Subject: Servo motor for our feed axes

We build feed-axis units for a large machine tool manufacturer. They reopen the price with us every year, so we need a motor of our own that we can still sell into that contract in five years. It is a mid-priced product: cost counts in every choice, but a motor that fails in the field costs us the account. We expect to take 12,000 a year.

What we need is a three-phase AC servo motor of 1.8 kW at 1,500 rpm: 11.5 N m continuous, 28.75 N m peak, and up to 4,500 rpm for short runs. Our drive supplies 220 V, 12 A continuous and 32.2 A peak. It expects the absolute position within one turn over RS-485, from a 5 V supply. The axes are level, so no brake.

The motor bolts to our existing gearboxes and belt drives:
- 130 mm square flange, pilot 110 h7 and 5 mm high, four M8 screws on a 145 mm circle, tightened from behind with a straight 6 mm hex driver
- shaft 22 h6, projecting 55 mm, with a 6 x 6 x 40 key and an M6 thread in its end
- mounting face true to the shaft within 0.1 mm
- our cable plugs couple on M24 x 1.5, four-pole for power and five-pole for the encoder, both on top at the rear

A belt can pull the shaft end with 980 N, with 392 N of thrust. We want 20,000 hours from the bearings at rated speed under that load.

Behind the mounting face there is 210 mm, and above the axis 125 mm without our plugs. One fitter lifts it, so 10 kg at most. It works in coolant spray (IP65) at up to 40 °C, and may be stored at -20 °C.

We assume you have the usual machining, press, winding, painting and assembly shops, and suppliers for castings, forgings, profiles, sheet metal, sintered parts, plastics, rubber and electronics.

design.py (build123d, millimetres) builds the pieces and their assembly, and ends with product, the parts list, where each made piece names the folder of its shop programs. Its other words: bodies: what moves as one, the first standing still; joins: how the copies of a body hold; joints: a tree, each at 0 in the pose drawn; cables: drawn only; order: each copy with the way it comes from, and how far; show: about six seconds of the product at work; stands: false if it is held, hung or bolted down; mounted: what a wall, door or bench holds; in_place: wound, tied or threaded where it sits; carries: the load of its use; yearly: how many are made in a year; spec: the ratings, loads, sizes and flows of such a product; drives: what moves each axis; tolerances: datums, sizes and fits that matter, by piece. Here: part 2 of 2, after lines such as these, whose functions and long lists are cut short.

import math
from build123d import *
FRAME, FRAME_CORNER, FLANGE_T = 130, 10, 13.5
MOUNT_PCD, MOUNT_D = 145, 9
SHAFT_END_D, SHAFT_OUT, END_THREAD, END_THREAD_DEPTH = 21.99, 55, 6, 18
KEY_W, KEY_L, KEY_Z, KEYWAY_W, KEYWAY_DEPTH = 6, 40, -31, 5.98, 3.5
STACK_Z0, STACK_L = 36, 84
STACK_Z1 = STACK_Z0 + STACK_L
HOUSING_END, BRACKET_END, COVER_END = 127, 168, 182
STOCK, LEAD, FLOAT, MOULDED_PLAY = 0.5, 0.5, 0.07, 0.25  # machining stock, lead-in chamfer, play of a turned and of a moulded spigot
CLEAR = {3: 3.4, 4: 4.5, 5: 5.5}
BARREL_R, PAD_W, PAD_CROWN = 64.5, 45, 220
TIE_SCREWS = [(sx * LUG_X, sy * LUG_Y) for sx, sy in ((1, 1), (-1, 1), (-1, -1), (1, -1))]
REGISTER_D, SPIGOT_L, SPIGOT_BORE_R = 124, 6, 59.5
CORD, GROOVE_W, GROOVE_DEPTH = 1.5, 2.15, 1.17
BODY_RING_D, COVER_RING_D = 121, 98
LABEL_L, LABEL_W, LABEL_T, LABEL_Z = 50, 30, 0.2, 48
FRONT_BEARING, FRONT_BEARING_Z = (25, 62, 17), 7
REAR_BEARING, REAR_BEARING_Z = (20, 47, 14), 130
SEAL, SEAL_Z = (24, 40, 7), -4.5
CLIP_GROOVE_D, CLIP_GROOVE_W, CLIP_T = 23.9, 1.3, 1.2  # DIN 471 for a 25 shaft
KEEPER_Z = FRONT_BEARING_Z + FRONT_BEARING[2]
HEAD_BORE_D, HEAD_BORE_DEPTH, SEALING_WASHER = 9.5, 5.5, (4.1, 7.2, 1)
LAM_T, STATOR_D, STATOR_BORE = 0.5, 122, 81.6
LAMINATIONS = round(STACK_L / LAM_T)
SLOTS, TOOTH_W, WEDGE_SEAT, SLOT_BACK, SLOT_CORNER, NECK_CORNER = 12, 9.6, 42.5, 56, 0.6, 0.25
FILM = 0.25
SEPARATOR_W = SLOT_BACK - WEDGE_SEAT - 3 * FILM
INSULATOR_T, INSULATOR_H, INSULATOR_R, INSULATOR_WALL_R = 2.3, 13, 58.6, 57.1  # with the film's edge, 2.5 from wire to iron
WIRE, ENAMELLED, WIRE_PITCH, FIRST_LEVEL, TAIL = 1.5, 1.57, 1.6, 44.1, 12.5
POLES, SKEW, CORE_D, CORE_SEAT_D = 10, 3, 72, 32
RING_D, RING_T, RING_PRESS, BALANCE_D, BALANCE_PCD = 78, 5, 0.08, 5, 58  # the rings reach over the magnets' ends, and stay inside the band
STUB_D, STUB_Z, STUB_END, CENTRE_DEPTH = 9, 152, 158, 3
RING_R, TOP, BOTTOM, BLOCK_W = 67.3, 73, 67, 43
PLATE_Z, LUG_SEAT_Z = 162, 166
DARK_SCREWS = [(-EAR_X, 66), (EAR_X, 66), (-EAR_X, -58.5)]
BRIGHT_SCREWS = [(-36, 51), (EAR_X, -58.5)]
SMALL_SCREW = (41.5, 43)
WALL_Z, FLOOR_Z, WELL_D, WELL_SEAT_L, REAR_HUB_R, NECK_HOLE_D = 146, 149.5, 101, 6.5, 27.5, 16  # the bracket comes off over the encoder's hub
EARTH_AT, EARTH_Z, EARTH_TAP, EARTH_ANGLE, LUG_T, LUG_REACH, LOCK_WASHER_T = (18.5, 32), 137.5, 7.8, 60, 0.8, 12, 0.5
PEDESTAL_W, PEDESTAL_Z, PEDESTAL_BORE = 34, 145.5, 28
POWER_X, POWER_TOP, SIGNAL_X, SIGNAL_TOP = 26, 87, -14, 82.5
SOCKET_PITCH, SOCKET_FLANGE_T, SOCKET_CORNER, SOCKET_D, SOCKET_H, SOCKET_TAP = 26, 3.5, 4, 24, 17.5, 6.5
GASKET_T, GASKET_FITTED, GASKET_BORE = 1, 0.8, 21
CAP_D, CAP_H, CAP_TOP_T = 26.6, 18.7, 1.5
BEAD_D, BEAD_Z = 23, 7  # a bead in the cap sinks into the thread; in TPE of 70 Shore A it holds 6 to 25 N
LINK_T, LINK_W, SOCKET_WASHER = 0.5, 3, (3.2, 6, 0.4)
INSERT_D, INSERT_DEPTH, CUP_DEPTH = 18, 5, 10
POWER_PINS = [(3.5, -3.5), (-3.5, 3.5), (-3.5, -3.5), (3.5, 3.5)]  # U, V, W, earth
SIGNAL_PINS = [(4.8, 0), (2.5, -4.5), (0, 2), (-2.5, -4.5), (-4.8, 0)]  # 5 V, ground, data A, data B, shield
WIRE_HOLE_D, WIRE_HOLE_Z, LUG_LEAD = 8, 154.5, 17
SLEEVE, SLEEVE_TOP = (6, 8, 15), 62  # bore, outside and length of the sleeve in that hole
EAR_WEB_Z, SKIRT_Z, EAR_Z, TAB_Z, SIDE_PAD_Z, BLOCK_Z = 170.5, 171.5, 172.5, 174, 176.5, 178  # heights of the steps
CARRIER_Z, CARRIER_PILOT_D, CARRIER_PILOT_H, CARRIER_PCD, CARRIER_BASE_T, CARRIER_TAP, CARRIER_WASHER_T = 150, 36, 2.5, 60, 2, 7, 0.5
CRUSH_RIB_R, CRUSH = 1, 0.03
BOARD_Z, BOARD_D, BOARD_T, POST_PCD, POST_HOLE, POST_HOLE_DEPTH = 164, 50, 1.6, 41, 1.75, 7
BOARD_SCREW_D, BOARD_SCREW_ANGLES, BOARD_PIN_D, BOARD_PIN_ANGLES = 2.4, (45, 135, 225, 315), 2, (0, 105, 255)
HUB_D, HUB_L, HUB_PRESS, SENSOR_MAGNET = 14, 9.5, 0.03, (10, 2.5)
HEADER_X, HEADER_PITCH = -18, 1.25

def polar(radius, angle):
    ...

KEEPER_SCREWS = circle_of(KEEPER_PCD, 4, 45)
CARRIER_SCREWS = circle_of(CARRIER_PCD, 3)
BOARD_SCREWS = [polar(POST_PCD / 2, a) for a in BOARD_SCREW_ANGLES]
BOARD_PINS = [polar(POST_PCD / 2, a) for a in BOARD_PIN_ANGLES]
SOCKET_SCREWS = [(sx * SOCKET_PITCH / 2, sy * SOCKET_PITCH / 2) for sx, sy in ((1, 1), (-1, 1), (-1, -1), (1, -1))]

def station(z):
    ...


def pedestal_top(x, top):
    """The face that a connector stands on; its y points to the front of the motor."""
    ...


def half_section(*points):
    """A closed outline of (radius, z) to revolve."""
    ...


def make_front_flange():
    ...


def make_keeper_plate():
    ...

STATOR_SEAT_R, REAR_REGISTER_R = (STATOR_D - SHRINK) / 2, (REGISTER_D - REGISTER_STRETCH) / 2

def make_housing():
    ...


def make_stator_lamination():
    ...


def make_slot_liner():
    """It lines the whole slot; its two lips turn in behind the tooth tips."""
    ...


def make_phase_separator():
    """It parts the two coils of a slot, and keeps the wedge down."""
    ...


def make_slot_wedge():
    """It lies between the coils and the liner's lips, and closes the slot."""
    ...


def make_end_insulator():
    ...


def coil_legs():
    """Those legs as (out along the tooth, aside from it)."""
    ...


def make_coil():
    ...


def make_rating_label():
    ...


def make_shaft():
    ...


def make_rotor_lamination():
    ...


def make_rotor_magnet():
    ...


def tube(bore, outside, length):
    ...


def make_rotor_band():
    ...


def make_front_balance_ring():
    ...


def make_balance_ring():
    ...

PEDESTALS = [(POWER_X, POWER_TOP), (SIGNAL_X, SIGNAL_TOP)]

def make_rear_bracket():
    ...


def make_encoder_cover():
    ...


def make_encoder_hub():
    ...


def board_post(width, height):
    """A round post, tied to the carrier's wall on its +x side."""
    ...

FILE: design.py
def make_encoder_carrier():
    height, rim = BOARD_Z - CARRIER_Z, BOARD_D / 2 - 1
    with BuildPart() as carrier:
        with BuildSketch():
            Circle(rim + 0.25)
            with PolarLocations(CARRIER_PCD / 2, 3):
                with Locations((-3, 0)):
                    RectangleRounded(15, 9, 3)
        extrude(amount=CARRIER_BASE_T)
        revolve(half_section((rim - 2, CARRIER_BASE_T), (rim + 0.25, CARRIER_BASE_T), (rim, height - 1), (rim - 1.7, height - 1)))
        for angles, width in ((BOARD_SCREW_ANGLES, 4.8), (BOARD_PIN_ANGLES, 3)):
            for angle in angles:
                with PolarLocations(POST_PCD / 2, 1, angle):
                    add(board_post(width, height))
        with BuildSketch(station(height)):
            with Locations(*BOARD_PINS):
                Circle(BOARD_PIN_D / 2 - 0.1)
        extrude(amount=BOARD_T + 0.6, taper=1)
        with BuildSketch():
            Circle((CARRIER_PILOT_D + MOULDED_PLAY) / 2)
            # Three crush ribs centre it on the pilot without play
            with PolarLocations(CARRIER_PILOT_D / 2 - CRUSH + CRUSH_RIB_R, 3):
                Circle(CRUSH_RIB_R, mode=Mode.SUBTRACT)
            with Locations(*CARRIER_SCREWS):
                Circle(CLEAR[3] / 2)
        extrude(amount=CARRIER_BASE_T, mode=Mode.SUBTRACT)
        with BuildSketch(station(height)):
            with Locations(*BOARD_SCREWS):
                Circle(POST_HOLE / 2 + 0.04)
        extrude(amount=-POST_HOLE_DEPTH, taper=0.6, mode=Mode.SUBTRACT)
    return carrier.part


def make_encoder_board():
    with BuildPart() as board:
        with BuildSketch():
            Circle(BOARD_D / 2)
            with Locations(*BOARD_SCREWS):
                Circle(BOARD_SCREW_D / 2, mode=Mode.SUBTRACT)
            with Locations(*BOARD_PINS):
                Circle(BOARD_PIN_D / 2, mode=Mode.SUBTRACT)
        extrude(amount=BOARD_T)
    return board.part


def make_board_header():
    """JST GH side-entry header; its mouth is at x = 0 and looks along -x."""
    with BuildPart() as header:
        Box(4.05, 9.5, 4.25, align=(Align.MIN, Align.CENTER, Align.MIN))
        with Locations((0, 0, 0.6)):
            Box(3.2, 7.6, 2.6, align=(Align.MIN, Align.CENTER, Align.MIN), mode=Mode.SUBTRACT)
            Box(3.2, 3.1, 3.2, align=(Align.MIN, Align.CENTER, Align.MIN), mode=Mode.SUBTRACT)
    return header.part


def make_board_plug():
    """JST GH housing with its key on top; it is a tight push into the header."""
    with BuildPart() as plug:
        with Locations((3.2, 0, 0.6)):
            Box(5.7, 7.64, 2.6, align=(Align.MAX, Align.CENTER, Align.MIN))
            Box(5.7, 3.1, 3.2, align=(Align.MAX, Align.CENTER, Align.MIN))
    return plug.part


# ---------------------------------------------------------------- connectors

def socket_flange():
    with BuildSketch() as square:
        RectangleRounded(PEDESTAL_W, PEDESTAL_W, SOCKET_CORNER)
        with Locations(*SOCKET_SCREWS):
            Circle(CLEAR[3] / 2, mode=Mode.SUBTRACT)
    return square.sketch


def make_connector_gasket():
    with BuildPart() as gasket:
        with BuildSketch():
            add(socket_flange())
            Circle(GASKET_BORE / 2, mode=Mode.SUBTRACT)
        extrude(amount=GASKET_T)
    return gasket.part


def insert_body():
    """The insulator, with the keyed collar by which the shell holds it."""
    r = INSERT_D / 2
    with BuildPart() as body:
        revolve(half_section((0, -INSERT_DEPTH), (r, -INSERT_DEPTH), (r, 2), (r + 1, 2), (r + 1, 4), (r, 4), (r, 7), (0, 7)))
        with Locations((0, r + 1, 3)):
            Box(3, 2, 2)
    return body.part


def make_connector_shell():
    mouth = SOCKET_FLANGE_T + SOCKET_H
    with BuildPart() as shell:
        extrude(socket_flange(), amount=SOCKET_FLANGE_T)
        revolve(half_section((0, -INSERT_DEPTH), (INSERT_D / 2 + 1, -INSERT_DEPTH), (INSERT_D / 2 + 1, 1), (SOCKET_D / 2, 1), (SOCKET_D / 2, mouth - 1), (SOCKET_D / 2 - 0.8, mouth), (0, mouth)))
        revolve(half_section((0, 7), (INSERT_D / 2 + 1, 7), (INSERT_D / 2 + 1, mouth), (0, mouth)), mode=Mode.SUBTRACT)
        add(insert_body(), mode=Mode.SUBTRACT)
        with BuildSketch(station(7)):
            with Locations((0, INSERT_D / 2 + 0.8)):
                Rectangle(2, 1.6)  # the key
        extrude(amount=mouth - 8)
    return shell.part


def connector_insert(pins, d):
    with BuildPart() as insert:
        add(insert_body())
        with Locations(*pins):
            add(connector_pin(d), mode=Mode.SUBTRACT)
    return insert.part


def connector_pin(d):
    with BuildPart() as pin:
        with BuildSketch(station(-CUP_DEPTH)):
            Circle(d / 2)
        extrude(amount=CUP_DEPTH + SOCKET_H)
        fillet(pin.edges().sort_by(Axis.Z)[-1], 0.4 * d)
        Cylinder(d / 2 + 0.5, 3)
    return pin.part


def make_power_insert():
    return connector_insert(POWER_PINS, 3)


def make_signal_insert():
    return connector_insert(SIGNAL_PINS, 1.5)


def make_power_pin():
    return connector_pin(3)


def make_earth_link():
    """The power receptacle's own strap, from its earth pin to the tail of its shell."""
    with BuildPart() as link:
        with BuildSketch():
            with Locations(POWER_PINS[-1]):
                Circle(2.5)
                Rectangle(INSERT_D / 2, LINK_W, rotation=45, align=(Align.MIN, Align.CENTER))
                Circle(1.5, mode=Mode.SUBTRACT)
            Circle(INSERT_D / 2 + 1, mode=Mode.INTERSECT)
        extrude(amount=LINK_T)
    return link.part


def make_signal_pin():
    return connector_pin(1.5)


def make_dust_cap():
    with BuildPart() as cap:
        with BuildSketch():
            Circle(CAP_D / 2)
        extrude(amount=CAP_H, taper=1)
        fillet(cap.edges().sort_by(Axis.Z)[-1], 2.2)
        # The bore is wide at the mouth; its bead has a ramp on each side, and strips off the core
        crest, roof = SOCKET_D / 2, CAP_H - CAP_TOP_T
        bead = [(crest, BEAD_Z - 1.1), (BEAD_D / 2, BEAD_Z - 0.2), (BEAD_D / 2, BEAD_Z + 0.2), (crest - 0.05, BEAD_Z + 1.1)]
        revolve(half_section((0, 0), (crest + 0.1, 0), *bead, (crest - 0.15, roof - 1), (crest - 0.9, roof), (0, roof)), mode=Mode.SUBTRACT)
    return cap.part


# ---------------------------------------------------------------- standard parts

def shank(d, length, head):
    return half_section((0, -length), (0.38 * d, -length), (d / 2, 0.12 * d - length), (d / 2, 0), *head)


def cap_screw(d, length):
    head, key = {3: (5.5, 2.5), 4: (7, 3), 5: (8.5, 4)}[d]
    with BuildPart() as screw:
        revolve(shank(d, length, [(head / 2, 0), (head / 2, 0.9 * d), (0.45 * head, d), (0, d)]))
        with BuildSketch(station(d)):
            RegularPolygon(key / 2, 6, major_radius=False)
        extrude(amount=-0.55 * d, mode=Mode.SUBTRACT)
    return screw.part


def pan_screw(d, length):
    head, high = {2.2: (4.2, 1.8), 3: (5.6, 2.4), 4: (8, 3.1)}[d]
    with BuildPart() as screw:
        revolve(shank(d, length, [(head / 2, 0), (head / 2, 0.45 * high), (0.42 * head, 0.8 * high), (0.29 * head, high), (0, high)]))
        with BuildSketch(station(high)):
            Rectangle(0.5 * head, 0.12 * head)
            Rectangle(0.12 * head, 0.5 * head)
        extrude(amount=-0.55 * high, mode=Mode.SUBTRACT)
    return screw.part


def o_ring(bore):
    """As fitted: stretched a little onto its groove, and squeezed between that and the bore."""
    with BuildPart() as ring:
        Torus((bore - FLOAT / 2 - GROOVE_DEPTH) / 2, CORD / 2)
    return ring.part


def bearing_rings(size, split):
    """Inner ring with its raceway, and outer ring with the row of balls and the seals."""
    bore, outside, width = size
    ball = 0.15 * (outside - bore)
    row = split / 2 + 0.7 * ball
    with BuildPart() as inner:
        add(tube(bore, split, width))
        with Locations((0, 0, width / 2)):
            Torus(row, ball + 0.02, mode=Mode.SUBTRACT)
    with BuildPart() as outer:
        add(tube(split + 0.2, outside, width))
        chamfer(outer.edges().filter_by(GeomType.CIRCLE).group_by(SortBy.RADIUS)[-1], 0.3)
        with Locations((0, 0, width / 2)):
            Torus(row, ball)
    return inner.part, outer.part


def make_encoder_magnet():
    with BuildPart() as magnet:
        Cylinder(SENSOR_MAGNET[0] / 2, SENSOR_MAGNET[1], align=(Align.CENTER, Align.CENTER, Align.MIN))
        chamfer(magnet.edges().filter_by(GeomType.CIRCLE), 0.15)
    return magnet.part


def make_shaft_seal():
    """Its open side looks out of the motor, against water and gearbox oil."""
    lip, case, width = SEAL[0] / 2 - 0.15, SEAL[1] / 2 + 0.02, SEAL[2]
    with BuildPart() as seal:
        revolve(half_section((lip + 0.4, 0), (case - 0.4, 0), (case, 0.6), (case, width), (case - 1.6, width), (case - 1.6, 1.6), (lip + 2.4, 1.6), (lip + 2.6, width - 1.4),
                             (lip + 1, width - 1.4), (lip, width - 2.4), (lip + 1.1, 1.6)))
    return seal.part


def make_circlip():
    with BuildPart() as clip:
        with BuildSketch():
            with Locations((0, -0.6)):
                Circle(CLIP_GROOVE_D / 2 + 2.4)
            with Locations((-3, 14.2), (3, 14.2)):
                Circle(2.3)
                Circle(1, mode=Mode.SUBTRACT)
            Circle(CLIP_GROOVE_D / 2, mode=Mode.SUBTRACT)
            Rectangle(1.6, FRAME, align=(Align.CENTER, Align.MIN), mode=Mode.SUBTRACT)
        extrude(amount=CLIP_T)
    return clip.part


def make_wave_spring():
    """Four waves, as pressed between the rear bearing's outer ring and the floor of its seat."""
    gap, strip, steps = WALL_Z - REAR_BEARING_Z - REAR_BEARING[2], 0.5, 48
    rims = [Edge.make_spline([Vector(*polar(r, 360 * k / steps), lift + (gap - strip) * (1 + math.cos(8 * math.pi * k / steps)) / 2) for k in range(steps)], periodic=True)
            for r, lift in ((20, 0), (23.2, 0), (23.2, strip), (20, strip))]
    with BuildPart() as spring:
        add(Solid(Shell([Face.make_surface_from_curves(a, b) for a, b in zip(rims, rims[1:] + rims[:1])])).fix())
    return spring.part


def make_key():
    with BuildPart() as key:
        with BuildSketch():
            SlotOverall(KEY_L, KEY_W)
        extrude(amount=KEY_W)
        chamfer(key.edges().group_by(Axis.Z)[-1], 0.3)
    return key.part


def make_earth_lug():
    """Its barrel is turned away from the windings."""
    with BuildPart() as lug:
        with BuildSketch():
            Circle(4)
            Rectangle(LUG_REACH, 3.6, align=(Align.MIN, Align.CENTER))
            Circle(2.15, mode=Mode.SUBTRACT)
        extrude(amount=LUG_T)
        with BuildSketch(Plane.YZ.offset(LUG_REACH - 6)):
            with Locations((0, 2.1)):
                Circle(2)
        extrude(amount=6)
    return lug.part


# ---------------------------------------------------------------- places

AXIS_HEIGHT = BOTTOM
MOTOR = Location((0, 0, AXIS_HEIGHT), (90, 0, 0))
OVER = Rot(0, 180, 0)


def at(z, x=0, y=0):
    return MOTOR * Pos(x, y, z)


def turned(angle):
    return Rot(0, 0, angle)


def on_socket(x, top, lift=0):
    return MOTOR * pedestal_top(x, top + GASKET_FITTED + lift).location


TEETH = [360 * k / SLOTS for k in range(SLOTS)]
MAGNET_ROWS = [(STACK_Z0, SKEW / 2), (STACK_Z0 + STACK_L / 2, -SKEW / 2)]

if __name__ == "__main__":
    stator_lamination, rotor_lamination, coil, liner = make_stator_lamination(), make_rotor_lamination(), make_coil(), make_slot_liner()
    separator, wedge, insulator, magnet = make_phase_separator(), make_slot_wedge(), make_end_insulator(), make_rotor_magnet()
    front_inner, front_outer = bearing_rings(FRONT_BEARING, 37)
    rear_inner, rear_outer = bearing_rings(REAR_BEARING, 28.6)
    gasket, shell, cap, power_pin, signal_pin = make_connector_gasket(), make_connector_shell(), make_dust_cap(), make_power_pin(), make_signal_pin()
    flange_screw, bracket_screw, keeper_screw, dark_screw, bright_screw = cap_screw(5, 20), cap_screw(5, 50), cap_screw(4, 30), cap_screw(5, 12), cap_screw(4, 12)
    connector_screw, carrier_screw, board_screw, washer, body_ring = pan_screw(3, 10), pan_screw(3, 8), pan_screw(2.2, 6.5), tube(4.3, 9, 0.8), o_ring(REGISTER_D)
    sealing_washer, socket_washer, carrier_washer = tube(*SEALING_WASHER), tube(*SOCKET_WASHER), tube(3.2, 7, CARRIER_WASHER_T)
    assembly = Compound(children=[
        MOTOR * make_housing(),  # Housing-1
        MOTOR * make_front_flange(),  # Front flange-1
        MOTOR * make_rear_bracket(),  # Rear bracket-1
        MOTOR * make_encoder_cover(),  # Encoder cover-1
        *[at(STACK_Z0 + k * LAM_T) * stator_lamination for k in range(LAMINATIONS)],  # Stator lamination
        *[at(STACK_Z0 - INSULATOR_T) * turned(a + 180 / SLOTS) * liner for a in TEETH],  # Slot liner
        *[place * insulator for place in (at(STACK_Z0) * OVER, at(STACK_Z1))],  # End insulator
        *[at(STACK_Z0 + STACK_L / 2) * turned(a) * coil for a in TEETH],  # Stator coil
        *[at(STACK_Z0 + STACK_L / 2) * turned(a + 180 / SLOTS) * Pos(SLOT_BACK - FILM - SEPARATOR_W / 2, FILM / 2) * Rot(90, 0, 0) * separator for a in TEETH],  # Phase separator
        *[at(STACK_Z0 + STACK_L / 2) * turned(a + 180 / SLOTS) * Plane.YZ.offset(WEDGE_SEAT + FILM).location * wedge for a in TEETH],  # Slot wedge
        at(LABEL_Z, 0, BARREL_R) * Rot(-90, 0, 0) * make_rating_label(),  # Rating label-1
        MOTOR * make_shaft(),  # Shaft-1
        at(KEY_Z, 0, SHAFT_END_D / 2 - KEYWAY_DEPTH) * Rot(-90, 0, 90) * make_key(),  # Key-1
        *[at(STACK_Z0 + k * LAM_T) * rotor_lamination for k in range(LAMINATIONS // 2)],  # Rotor lamination
        *[at(STACK_Z0 + (k + 1) * LAM_T) * OVER * rotor_lamination for k in range(LAMINATIONS // 2, LAMINATIONS)],  # Rotor lamination
        *[at(z) * turned(90 + skew + 360 * (k + 0.5) / POLES) * magnet for z, skew in MAGNET_ROWS for k in range(POLES)],  # Rotor magnet
        at(STACK_Z0) * make_rotor_band(),  # Rotor band-1
        at(STACK_Z0) * OVER * make_front_balance_ring(),  # Front balance ring-1
        at(STACK_Z1 + RING_T) * OVER * make_balance_ring(),  # Balance ring-1
        at(FRONT_BEARING_Z) * front_inner,  # Front bearing inner-1
        at(FRONT_BEARING_Z) * front_outer,  # Front bearing outer-1
        at(REAR_BEARING_Z) * rear_inner,  # Rear bearing inner-1
        at(REAR_BEARING_Z) * rear_outer,  # Rear bearing outer-1
        at(FRONT_BEARING_Z - CLIP_T) * make_circlip(),  # Circlip-1
        at(KEEPER_Z) * make_keeper_plate(),  # Keeper plate-1
        *[at(0, x, y) * OVER * sealing_washer for x, y in KEEPER_SCREWS],  # Sealing washer
        *[at(-SEALING_WASHER[2], x, y) * OVER * keeper_screw for x, y in KEEPER_SCREWS],  # Keeper screw
        at(SEAL_Z + SEAL[2]) * OVER * make_shaft_seal(),  # Shaft seal-1
        at(REAR_BEARING_Z + REAR_BEARING[2]) * make_wave_spring(),  # Wave spring-1
        *[at(z) * body_ring for z in (FLANGE_T + SPIGOT_L / 2, HOUSING_END - SPIGOT_L / 2)],  # Body O-ring
        at(BRACKET_END - SPIGOT_L / 2) * o_ring(WELL_D),  # Cover O-ring-1
        *[at(HEAD_BORE_DEPTH, x, y) * OVER * flange_screw for x, y in TIE_SCREWS],  # Flange screw
        *[at(LUG_SEAT_Z, x, y) * bracket_screw for x, y in TIE_SCREWS],  # Bracket screw
        *[at(EAR_Z, x, y) * dark_screw for x, y in DARK_SCREWS],  # Dark cover screw
        *[at(EAR_Z, x, y) * washer for x, y in BRIGHT_SCREWS],  # Cover washer
        *[at(EAR_Z + 0.8, x, y) * bright_screw for x, y in BRIGHT_SCREWS],  # Bright cover screw
        at(EAR_Z, *SMALL_SCREW) * cap_screw(3, 10),  # Small cover screw-1
        at(EARTH_Z - LUG_T, *EARTH_AT) * turned(EARTH_ANGLE) * make_earth_lug(),  # Earth lug-1
        at(EARTH_Z - LUG_T, *EARTH_AT) * OVER * tube(4.3, 8, LOCK_WASHER_T),  # Earth washer-1
        at(EARTH_Z - LUG_T - LOCK_WASHER_T, *EARTH_AT) * OVER * pan_screw(4, 8),  # Earth screw-1
        at(WIRE_HOLE_Z, SIGNAL_X, SLEEVE_TOP) * Rot(90, 0, 0) * tube(*SLEEVE),  # Lead sleeve-1
        *[on_socket(x, top, -GASKET_FITTED) * gasket for x, top in PEDESTALS],  # Connector gasket
        on_socket(*PEDESTALS[0]) * shell,  # Power connector-1
        on_socket(*PEDESTALS[0]) * make_power_insert(),  # Power insert-1
        *[on_socket(*PEDESTALS[0]) * Pos(x, y) * power_pin for x, y in POWER_PINS],  # Power pin
        on_socket(*PEDESTALS[0], -INSERT_DEPTH - LINK_T) * make_earth_link(),  # Earth link-1
        on_socket(*PEDESTALS[1]) * shell,  # Encoder connector-1
        on_socket(*PEDESTALS[1]) * make_signal_insert(),  # Signal insert-1
        *[on_socket(*PEDESTALS[1]) * Pos(x, y) * signal_pin for x, y in SIGNAL_PINS],  # Signal pin
        *[on_socket(x, top, SOCKET_FLANGE_T) * Pos(u, v) * socket_washer for x, top in PEDESTALS for u, v in SOCKET_SCREWS],  # Connector washer
        *[on_socket(x, top, SOCKET_FLANGE_T + SOCKET_WASHER[2]) * Pos(u, v) * connector_screw for x, top in PEDESTALS for u, v in SOCKET_SCREWS],  # Connector screw
        *[on_socket(x, top, SOCKET_FLANGE_T + SOCKET_H + CAP_TOP_T - CAP_H) * cap for x, top in PEDESTALS],  # Dust cap
        at(STUB_Z) * make_encoder_hub(),  # Encoder hub-1
        at(STUB_Z + HUB_L - SENSOR_MAGNET[1]) * make_encoder_magnet(),  # Encoder magnet-1
        at(CARRIER_Z) * make_encoder_carrier(),  # Encoder carrier-1
        *[at(CARRIER_Z + CARRIER_BASE_T, x, y) * carrier_washer for x, y in CARRIER_SCREWS],  # Carrier washer
        *[at(CARRIER_Z + CARRIER_BASE_T + CARRIER_WASHER_T, x, y) * carrier_screw for x, y in CARRIER_SCREWS],  # Carrier screw
        at(BOARD_Z) * make_encoder_board(),  # Encoder board-1
        *[at(BOARD_Z + BOARD_T, x, y) * board_screw for x, y in BOARD_SCREWS],  # Board screw
        at(BOARD_Z + BOARD_T, HEADER_X) * make_board_header(),  # Board header-1
        at(BOARD_Z + BOARD_T, HEADER_X) * make_board_plug(),  # Board plug-1
    ])


def copies(name, count):
    return [f"{name}-{k + 1}" for k in range(count)]


def world(x, y, z):
    return [x, -z, AXIS_HEIGHT + y]


FRONT, REAR, UP = [0, 1, 0], [0, -1, 0], [0, 0, 1]
STATOR_STACK, ROTOR_STACK, MAGNETS = copies("Stator lamination", LAMINATIONS), copies("Rotor lamination", LAMINATIONS), copies("Rotor magnet", 2 * POLES)
FRONT_PACK, REAR_PACK = ROTOR_STACK[:LAMINATIONS // 2], ROTOR_STACK[LAMINATIONS // 2:]
LINERS, COILS, SEPARATORS, WEDGES = (copies(name, SLOTS) for name in ("Slot liner", "Stator coil", "Phase separator", "Slot wedge"))
POWER_SOCKET = ["Power connector-1", "Power insert-1", "Earth link-1", *copies("Power pin", len(POWER_PINS))]
SIGNAL_SOCKET = ["Encoder connector-1", "Signal insert-1", *copies("Signal pin", len(SIGNAL_PINS))]


def put(names, way, travel):
    return {"put": [names] if isinstance(names, str) else names, "from": way, "travel": travel}


def lead(d, colour, *stops):
    """A wire through stops of the motor frame, each a point and the wire's direction there."""
    through = []
    for point, way in stops:
        way = Vector(way).normalized()
        through.append(["frame", [round(v, 2) for v in world(*point)], [round(v, 2) for v in (way.X, -way.Z, way.Y)]])
    return {"d": d, "finish": f"{colour} plastic", "through": through}


# Each phase is four coils in series, as (tooth, sense); the last ends meet in the star point
PHASES = {"red": [(1, -1), (0, 1), (7, 1), (6, -1)], "white": [(2, -1), (3, 1), (8, 1), (9, -1)], "blue": [(4, 1), (5, -1), (10, -1), (11, 1)]}
TAIL_Z = STACK_Z1 + INSULATOR_T + TAIL


def tail(tooth, sense, leaving):
    """Radius and angle of the coil's end at which the current comes in or leaves."""
    u, v = coil_legs()[-1 if leaving == (sense > 0) else 0]
    return math.hypot(u, v), TEETH[tooth] + math.degrees(math.atan2(v, u))


def jumper(colour, a, b, radius, rise):
    """A sleeved link between two coil ends that runs round behind the winding heads."""
    span = (b[1] - a[1] + 180) % 360 - 180
    margin, steps = math.copysign(math.degrees(math.hypot(rise, radius - a[0]) / radius), span), math.ceil(abs(span) / 45)
    angles = [a[1] + margin + (span - 2 * margin) * k / steps for k in range(steps + 1)]
    arc = [((*polar(radius, angle), TAIL_Z + rise), polar(span, angle + 90)) for angle in angles]
    return lead(2, colour, ((*polar(*a), TAIL_Z), (0, 0, 1)), *arc, ((*polar(*b), TAIL_Z), (0, 0, -1)))


def solder_cup(pedestal, pin):
    return (pedestal[0] + pin[0], pedestal[1] + GASKET_FITTED - CUP_DEPTH, PEDESTAL_Z - pin[1]), (0, -1, 0)

def wiring():
    wires = []
    drops = [[((30, 56, 147), (0.15, -1, -0.25))], [((22, 62, 141), (-0.2, -1, -0.3))], [((22, 66, 148.5), (-0.1, -1, -0.1)), ((11, 54, 146), (-1, -0.2, -0.25)), ((-9, 55, 144), (-1, -0.2, -0.35))]]
    arrivals = [(0.5, -0.5, -0.8), (-1, -1, -1), (-0.7, -0.35, -0.9)]
    for k, (colour, coils) in enumerate(PHASES.items()):
        wires.append(lead(3, colour, solder_cup(PEDESTALS[0], POWER_PINS[k]), *drops[k], ((*polar(*tail(*coils[0], False)), TAIL_Z), arrivals[k])))
        wires += [jumper(colour, tail(*a, True), tail(*b, False), radius, rise) for a, b, (radius, rise) in zip(coils, coils[1:], ((54.5, 8.5), (51.5 - 3 * k, 9.8), (54.5, 8.5)))]
    star = [tail(*coils[-1], True) for coils in PHASES.values()]
    wires += [jumper("black", a, b, 57, 9.8) for a, b in zip(star, star[1:])]
    barrel = Vector(*EARTH_AT, EARTH_Z - LUG_T + 2.1) + Vector(*polar(LUG_REACH, EARTH_ANGLE))
    wires.append(lead(3, "green", solder_cup(PEDESTALS[0], POWER_PINS[3]), ((28.8, 57, 138.5), (-0.15, -1, -0.25)), (tuple(barrel), polar(-1, EARTH_ANGLE))))
    # The encoder's five cores lie side by side, with a loop to spare; each point has the bundle's heading, climb and pitch
    plug_z = BOARD_Z + BOARD_T + 2
    loop = [*[(SIGNAL_X, y, WIRE_HOLE_Z, -90, 0, 1.05) for y in (SLEEVE_TOP, SLEEVE_TOP - SLEEVE[2])], (-25, 31, 157.5, -150, 0.3, 1.1), (-38, 13, 164, -90, 0.3, 1.1),
            *[(HEADER_X - back, 0, plug_z, 0, 0, HEADER_PITCH) for back in (8, 2.5)]]
    for k, colour in enumerate(("red", "black", "blue", "purple", "grey")):
        stops = [(tuple(Vector(x, y, z) + Vector(*polar((2 - k) * pitch, heading + 90))), (*polar(1, heading), climb)) for x, y, z, heading, climb, pitch in loop]
        wires.append(lead(1, colour, solder_cup(PEDESTALS[1], SIGNAL_PINS[k]), *stops))
    return wires


def made(folder, material, finish, **more):
    return {"folder": folder, "material": material, "finish": finish, **more}


def bought(name, material, finish, grams, **more):
    return {"bought": name, "material": material, "finish": finish, "grams": grams, **more}


BLACK = "#161616 paint"
POWER_RECEPTACLE = "circular receptacle M24x1.5, 34 square flange, 4 solder pins, earth pin bonded to the shell, 500 V 35 A"
SIGNAL_RECEPTACLE = "circular receptacle M24x1.5, 34 square flange, 5 solder pins, 250 V 5 A"
FRONT_BEARING_NAME = "deep-groove ball bearing 6305-2RS, 25 x 62 x 17, dynamic load rating at least 22.5 kN"

product = {
    "name": "AC servo motor 1.8 kW",
    "yearly": 12000,
    "pieces": {
        "Housing": made("housing", "aluminium 6063-T6", BLACK),
        "Front flange": made("front_flange", "aluminium A380", BLACK),
        "Rear bracket": made("rear_bracket", "aluminium A380", BLACK),
        "Encoder cover": made("encoder_cover", "aluminium A380", "#222222 paint"),
        "Stator lamination": made("stator_lamination", "electrical steel M400-50A", "steel"),
        "Slot liner": made("slot_liner", "PET", "#efe9d2 plastic", flexible=True),
        "End insulator": made("end_insulator", "PPS-GF40", "#3a3026 plastic"),
        "Stator coil": made("stator_coil", "copper", "copper", flexible=True),  # soft enamelled wire until it is varnished
        "Phase separator": made("phase_separator", "PET", "#efe9d2 plastic", flexible=True),
        "Slot wedge": made("slot_wedge", "PET", "#b5483a plastic", flexible=True),
        "Rating label": made("rating_label", "PET", "#c8c8c8 plastic", flexible=True),
        "Shaft": made("shaft", "steel C45", "steel"),
        "Rotor lamination": made("rotor_lamination", "electrical steel M400-50A", "steel"),
        "Front balance ring": made("front_balance_ring", "aluminium 6061-T6", "aluminium"),
        "Balance ring": made("balance_ring", "aluminium 6061-T6", "aluminium"),
        "Keeper plate": made("keeper_plate", "structural steel S355", "zinc steel"),
        "Connector gasket": made("connector_gasket", "rubber NBR", "black rubber"),
        "Dust cap": made("dust_cap", "TPE", "#161616 plastic"),
        "Encoder hub": made("encoder_hub", "aluminium 6061-T6", "aluminium"),
        "Encoder carrier": made("encoder_carrier", "PBT-GF30", "#202020 plastic"),
        "Encoder board": made("encoder_board", "FR4", "green"),
        "Rotor magnet": bought("NdFeB N48SH arc magnet, crowned, 21.8 x 3.7 x 42, nickel plated", "NdFeB", "nickel", 20.7),
        "Rotor band": bought("glass-fibre and epoxy banding tape, wound 0.3 thick", "glass fibre", "clear", 11.6),
        "Key": bought("parallel key DIN 6885 A 6 x 6 x 40", "steel C45", "steel", 11),
        "Front bearing inner": bought(FRONT_BEARING_NAME, "bearing steel 100Cr6", "steel", 65),
        "Front bearing outer": bought(FRONT_BEARING_NAME, "bearing steel 100Cr6", "steel", 165),
        "Rear bearing inner": {"bought": "BEARING 6204"},
        "Rear bearing outer": {"bought": "BEARING 6204"},
        "Circlip": bought("circlip DIN 471 25 x 1.2", "spring steel", "blackened steel", 2, flexible=True),
        "Shaft seal": bought("radial shaft seal DIN 3760 A 24 x 40 x 7", "rubber FKM", "black rubber", 10),
        "Wave spring": bought("wave spring washer for a 47 bearing, 46.4 x 40 x 0.5, four waves, 3 free, 125 N at 2", "spring steel", "blackened steel", 2, flexible=True),
        "Body O-ring": {"bought": f"ORING {BODY_RING_D}x{CORD}"},
        "Cover O-ring": {"bought": f"ORING {COVER_RING_D}x{CORD}"},
        "Keeper screw": {"bought": "ISO4762 M4x30", "finish": "blackened steel"},
        "Sealing washer": bought("bonded sealing washer M4, 4.1 x 7.2 x 1, steel with an NBR lip", "steel", "zinc steel", 0.2),
        "Flange screw": {"bought": "ISO4762 M5x20", "finish": "zinc steel"},
        "Bracket screw": {"bought": "ISO4762 M5x50", "finish": "blackened steel"},
        "Dark cover screw": {"bought": "ISO4762 M5x12", "finish": "blackened steel"},
        "Bright cover screw": {"bought": "ISO4762 M4x12", "finish": "nickel"},
        "Cover washer": {"bought": "ISO7089 M4", "finish": "nickel"},
        "Small cover screw": {"bought": "ISO4762 M3x10", "finish": "nickel"},
        "Earth lug": bought("crimp ring terminal DIN 46234 4-2.5", "copper", "tin", 1),
        "Earth washer": bought("serrated lock washer DIN 6798 A 4.3", "spring steel", "zinc steel", 0.15),
        "Earth screw": {"bought": "ISO7045 M4x8"},
        "Connector washer": bought("serrated lock washer DIN 6798 A 3.2", "spring steel", "zinc steel", 0.05),
        "Connector screw": {"bought": "ISO7045 M3x10", "finish": "blackened steel"},
        "Carrier washer": {"bought": "ISO7089 M3"},
        "Carrier screw": {"bought": "ISO7045 M3x8"},
        "Board screw": {"bought": "TAPPING 2.2x6.5"},
        "Power connector": bought(POWER_RECEPTACLE, "aluminium", BLACK, 16),
        "Power insert": bought(POWER_RECEPTACLE, "PBT-GF30 V0", "#1e3c78 plastic", 4),
        "Power pin": bought(POWER_RECEPTACLE, "brass", "gold", 1.6),
        "Earth link": bought(POWER_RECEPTACLE, "brass", "tin", 0.1),
        "Encoder connector": bought(SIGNAL_RECEPTACLE, "aluminium", BLACK, 16),
        "Signal insert": bought(SIGNAL_RECEPTACLE, "PBT-GF30 V0", "#1e3c78 plastic", 4),
        "Signal pin": bought(SIGNAL_RECEPTACLE, "brass", "gold", 0.4),
        "Encoder magnet": bought("NdFeB N35SH disc magnet 10 x 2.5, magnetised across its diameter, 150 C", "NdFeB", "nickel", 1.5),
        "Lead sleeve": bought("silicone tube 6 x 8, cut 15 long", "silicone", "#b0402c plastic", 0.4),
        "Board header": bought("JST GH header SM05B-GHS-TB, 5 pins", "PA6", "#f0ead8 plastic", 0.3),
        "Board plug": bought("JST GH plug GHR-05V-S, 5 pins", "PBT", "white plastic", 0.2),
    },
    "bodies": {
        "frame": ["Housing-1"],
        "rotor": ["Shaft-1", "Key-1", *ROTOR_STACK, *MAGNETS, "Rotor band-1", "Front balance ring-1", "Balance ring-1", "Front bearing inner-1", "Rear bearing inner-1", "Circlip-1", "Encoder hub-1", "Encoder magnet-1"],
    },
    "joints": [{"name": "shaft", "type": "hinge", "on": "frame", "moves": "rotor", "at": world(0, 0, 0), "axis": FRONT}],
    "drives": [{"joint": "shaft", "by": ["Stator coil-1", "Rotor magnet-1"], "rated": 11.5, "peak": 28.75, "speed": 4500 * 6, "brake": False}],
    "joins": [
        *[[a, b, "crimp"] for pack in (STATOR_STACK, FRONT_PACK, REAR_PACK) for a, b in zip(pack, pack[1:])],  # the die clinches each peg in the pit of the next sheet
        # The shrink fit alone holds the stator, and stretches the rear register to its size
        *[[name, "Housing-1", "press"] for name in STATOR_STACK],
        # Varnish bonds coils, films, insulators and the whole stack into one block; each is joined to one neighbour
        *[[name, STATOR_STACK[0], "glue"] for name in (*LINERS, "End insulator-1")],
        ["End insulator-2", STATOR_STACK[-1], "glue"],
        *[[a, b, "glue"] for a, b in zip(COILS + SEPARATORS + WEDGES, 3 * LINERS)],
        ["Rating label-1", "Housing-1", "glue"],
        *[[name, "Shaft-1", "glue"] for name in ROTOR_STACK],  # retaining compound; the tabs carry the torque
        # A magnet is bonded to all the laminations under it and to the ring at its end, and the band is wound wet round all magnets and cured
        *[[name, "Front balance ring-1" if k < POLES else "Balance ring-1", "glue"] for k, name in enumerate(MAGNETS)],
        ["Rotor band-1", "Rotor magnet-1", "tie"],
        *[[name, "Shaft-1", "press"] for name in ("Front balance ring-1", "Balance ring-1", "Front bearing inner-1", "Rear bearing inner-1", "Key-1", "Encoder hub-1")],  # the bearings go on warm; each ring is pressed over its own width only
        ["Circlip-1", "Shaft-1", "snap"],
        ["Encoder magnet-1", "Encoder hub-1", "glue"],
        ["Shaft seal-1", "Front flange-1", "press"],
        ["Lead sleeve-1", "Rear bracket-1", "press"],
        ["Board header-1", "Encoder board-1", "solder"],
        ["Board plug-1", "Board header-1", "press"],  # the plug locks with its own latch
        ["Dust cap-1", "Power connector-1", "press"],
        ["Dust cap-2", "Encoder connector-1", "press"],
    ],
    # Power: 220 V three-phase from the drive, 12 A rated and 32.2 A peak, at the right connector; U, V, W and earth in 2.5 mm2.
    #   U, V and W reach the first coil of each phase, and sleeved jumpers join the rest. Earth ends on its own screw, on bare metal in the rear bracket;
    #   housing, flange and cover are bonded to that by their screws. The power receptacle's shell is strapped to its earth pin, and serrated washers bite through the paint of both shells.
    # Encoder: 5 V, 0.1 A from the drive, at the left connector; 5 V, ground, RS-485 A and B and the shield in AWG 26 with FEP insulation, to the board's plug.
    #   The crimped contacts pass the sleeve singly and then latch in the plug. The board lies at up to 100 C; its chips are 125 C grades, and it reports its temperature to the drive.
    # There is no brake, fan or winding thermistor. Fuses, overload trip and emergency stop are the drive's, which is a unit of its own.
    # Joints are sleeved and laced to the winding heads. The power leads are cut long, threaded through the pedestal before the bracket closes and drawn up with it;
    #   they are then trimmed to 30 of spare length, soldered, and laid clear through the empty bore. Lacing and spare length are left out
    "cables": wiring(),
    "order": [
        {"group": "stator", "steps": [
            *[put(name, REAR, 2) for name in STATOR_STACK],
            put(LINERS, REAR, 95),
            put("End insulator-1", FRONT, 20),
            put("End insulator-2", REAR, 20),
            *[{"put": [name], "in_place": "wound"} for name in COILS],
            put(SEPARATORS, REAR, 105),
            put(WEDGES, REAR, 105)]},
        # The rotor's sheets leave their die as two packs
        {"group": "front pack", "steps": [put(name, REAR, 2) for name in FRONT_PACK]},
        {"group": "rear pack", "steps": [put(name, REAR, 2) for name in REAR_PACK]},
        {"group": "rotor", "steps": [
            {"put": ["Shaft-1"]},
            put("Front balance ring-1", REAR, 130),
            put("@front pack", REAR, 125),
            put(MAGNETS[:POLES], REAR, 125),
            put("@rear pack", REAR, 85),
            put(MAGNETS[POLES:], REAR, 85),
            put("Balance ring-1", REAR, 40),
            {"put": ["Rotor band-1"], "in_place": "wound"},
            put("Keeper plate-1", FRONT, 85),
            put(["Front bearing inner-1", "Front bearing outer-1"], FRONT, 80),
            put("Circlip-1", FRONT, 65),
            put(["Rear bearing inner-1", "Rear bearing outer-1"], REAR, 30),
            put("Front flange-1", FRONT, 80),
            put(copies("Sealing washer", 4), FRONT, 10),
            put(copies("Keeper screw", 4), FRONT, 40),
            put("Body O-ring-1", REAR, 150)]},
        {"group": "bracket", "steps": [
            {"put": ["Rear bracket-1"]},
            put("Earth lug-1", FRONT, 20),
            put("Earth washer-1", FRONT, 20),
            put("Earth screw-1", FRONT, 25),
            put("Wave spring-1", FRONT, 30),
            put("Body O-ring-2", FRONT, 10)]},
        {"group": "board", "steps": [{"put": ["Encoder board-1"]}, put("Board header-1", REAR, 10)]},
        {"group": "cover", "steps": [{"put": ["Encoder cover-1"]}, put("Cover O-ring-1", FRONT, 10)]},
        {"put": ["Housing-1"]},
        put("@stator", REAR, 110),
        put("@bracket", REAR, 45),
        put(copies("Bracket screw", 4), REAR, 55),
        put("Lead sleeve-1", UP, 40),
        put(copies("Connector gasket", 2), UP, 10),
        put(POWER_SOCKET, UP, 15),
        put(SIGNAL_SOCKET, UP, 15),
        put(copies("Connector washer", 8), UP, 25),
        put(copies("Connector screw", 8), UP, 30),
        # The rotor is lowered between centres, clear of the teeth: the lower centre rises through the bracket into the shaft's rear centre hole, and draws back with it
        put("@rotor", FRONT, 155),
        put(copies("Flange screw", 4), FRONT, 30),
        put("Shaft seal-1", FRONT, 60),
        # The shaft's drive end stands on an anvil while the hub is pressed on, so the bearings take none of that
        put("Encoder hub-1", REAR, 20),
        put("Encoder magnet-1", REAR, 15),
        put("Encoder carrier-1", REAR, 25),
        put(copies("Carrier washer", 3), REAR, 20),
        put(copies("Carrier screw", 3), REAR, 30),
        put("@board", REAR, 15),
        put(copies("Board screw", 4), REAR, 15),
        {"put": ["Board plug-1"], "path": [[-6, 0, 0], [0, -15, 0]]},
        put("@cover", REAR, 20),
        put(copies("Cover washer", 2), REAR, 15),
        put([*copies("Dark cover screw", 3), *copies("Bright cover screw", 2), "Small cover screw-1"], REAR, 25),
        put("Key-1", UP, 10),
        put("Rating label-1", UP, 10),
        put(copies("Dust cap", 2), UP, 25),
    ],
    "show": [{"move": {"shaft": 90}, "seconds": 0.7}, {"move": {"shaft": 270}, "seconds": 0.8}, {"move": {"shaft": 1350}, "seconds": 2.5, "steady": True}, {"move": {"shaft": 0}, "seconds": 2}],
    "carries": [{"on": ["Shaft-1"], "newtons": 980}, {"on": ["Shaft-1"], "newtons": 392, "way": REAR}],
    "spec": {"grams": 9200, "size": [FRAME, SHAFT_OUT + COVER_END, None], "volts": 220, "watts": 1800, "ip": 65,
             "mates": [["Front flange-1", f"PCD {MOUNT_PCD}"], ["Shaft-1", f"M{END_THREAD}"]],
             "loads": [{"joint": "shaft", "newton_metres": 28.75}]},
    # Registers and spigots set the shaft square to the mounting face; each spigot has a land on both sides of its O-ring
    "tolerances": {
        "Housing": {"features": [{"at": [r, 0, z], "size": "JS6"} for r, z in ((REGISTER_D / 2, FLANGE_T + SPIGOT_L / 2), (REAR_REGISTER_R, HOUSING_END - SPIGOT_L / 2))]},
        **{piece: {"features": [{"at": [(REGISTER_D - FLOAT) / 2, 0, root + way * land], "size": "js6"} for land in (1, SPIGOT_L - 1)]}
           for piece, root, way in (("Front flange", FLANGE_T, 1), ("Rear bracket", HOUSING_END, -1))},
    },
    "stands": False,
    "mounted": ["Front flange-1"],
}
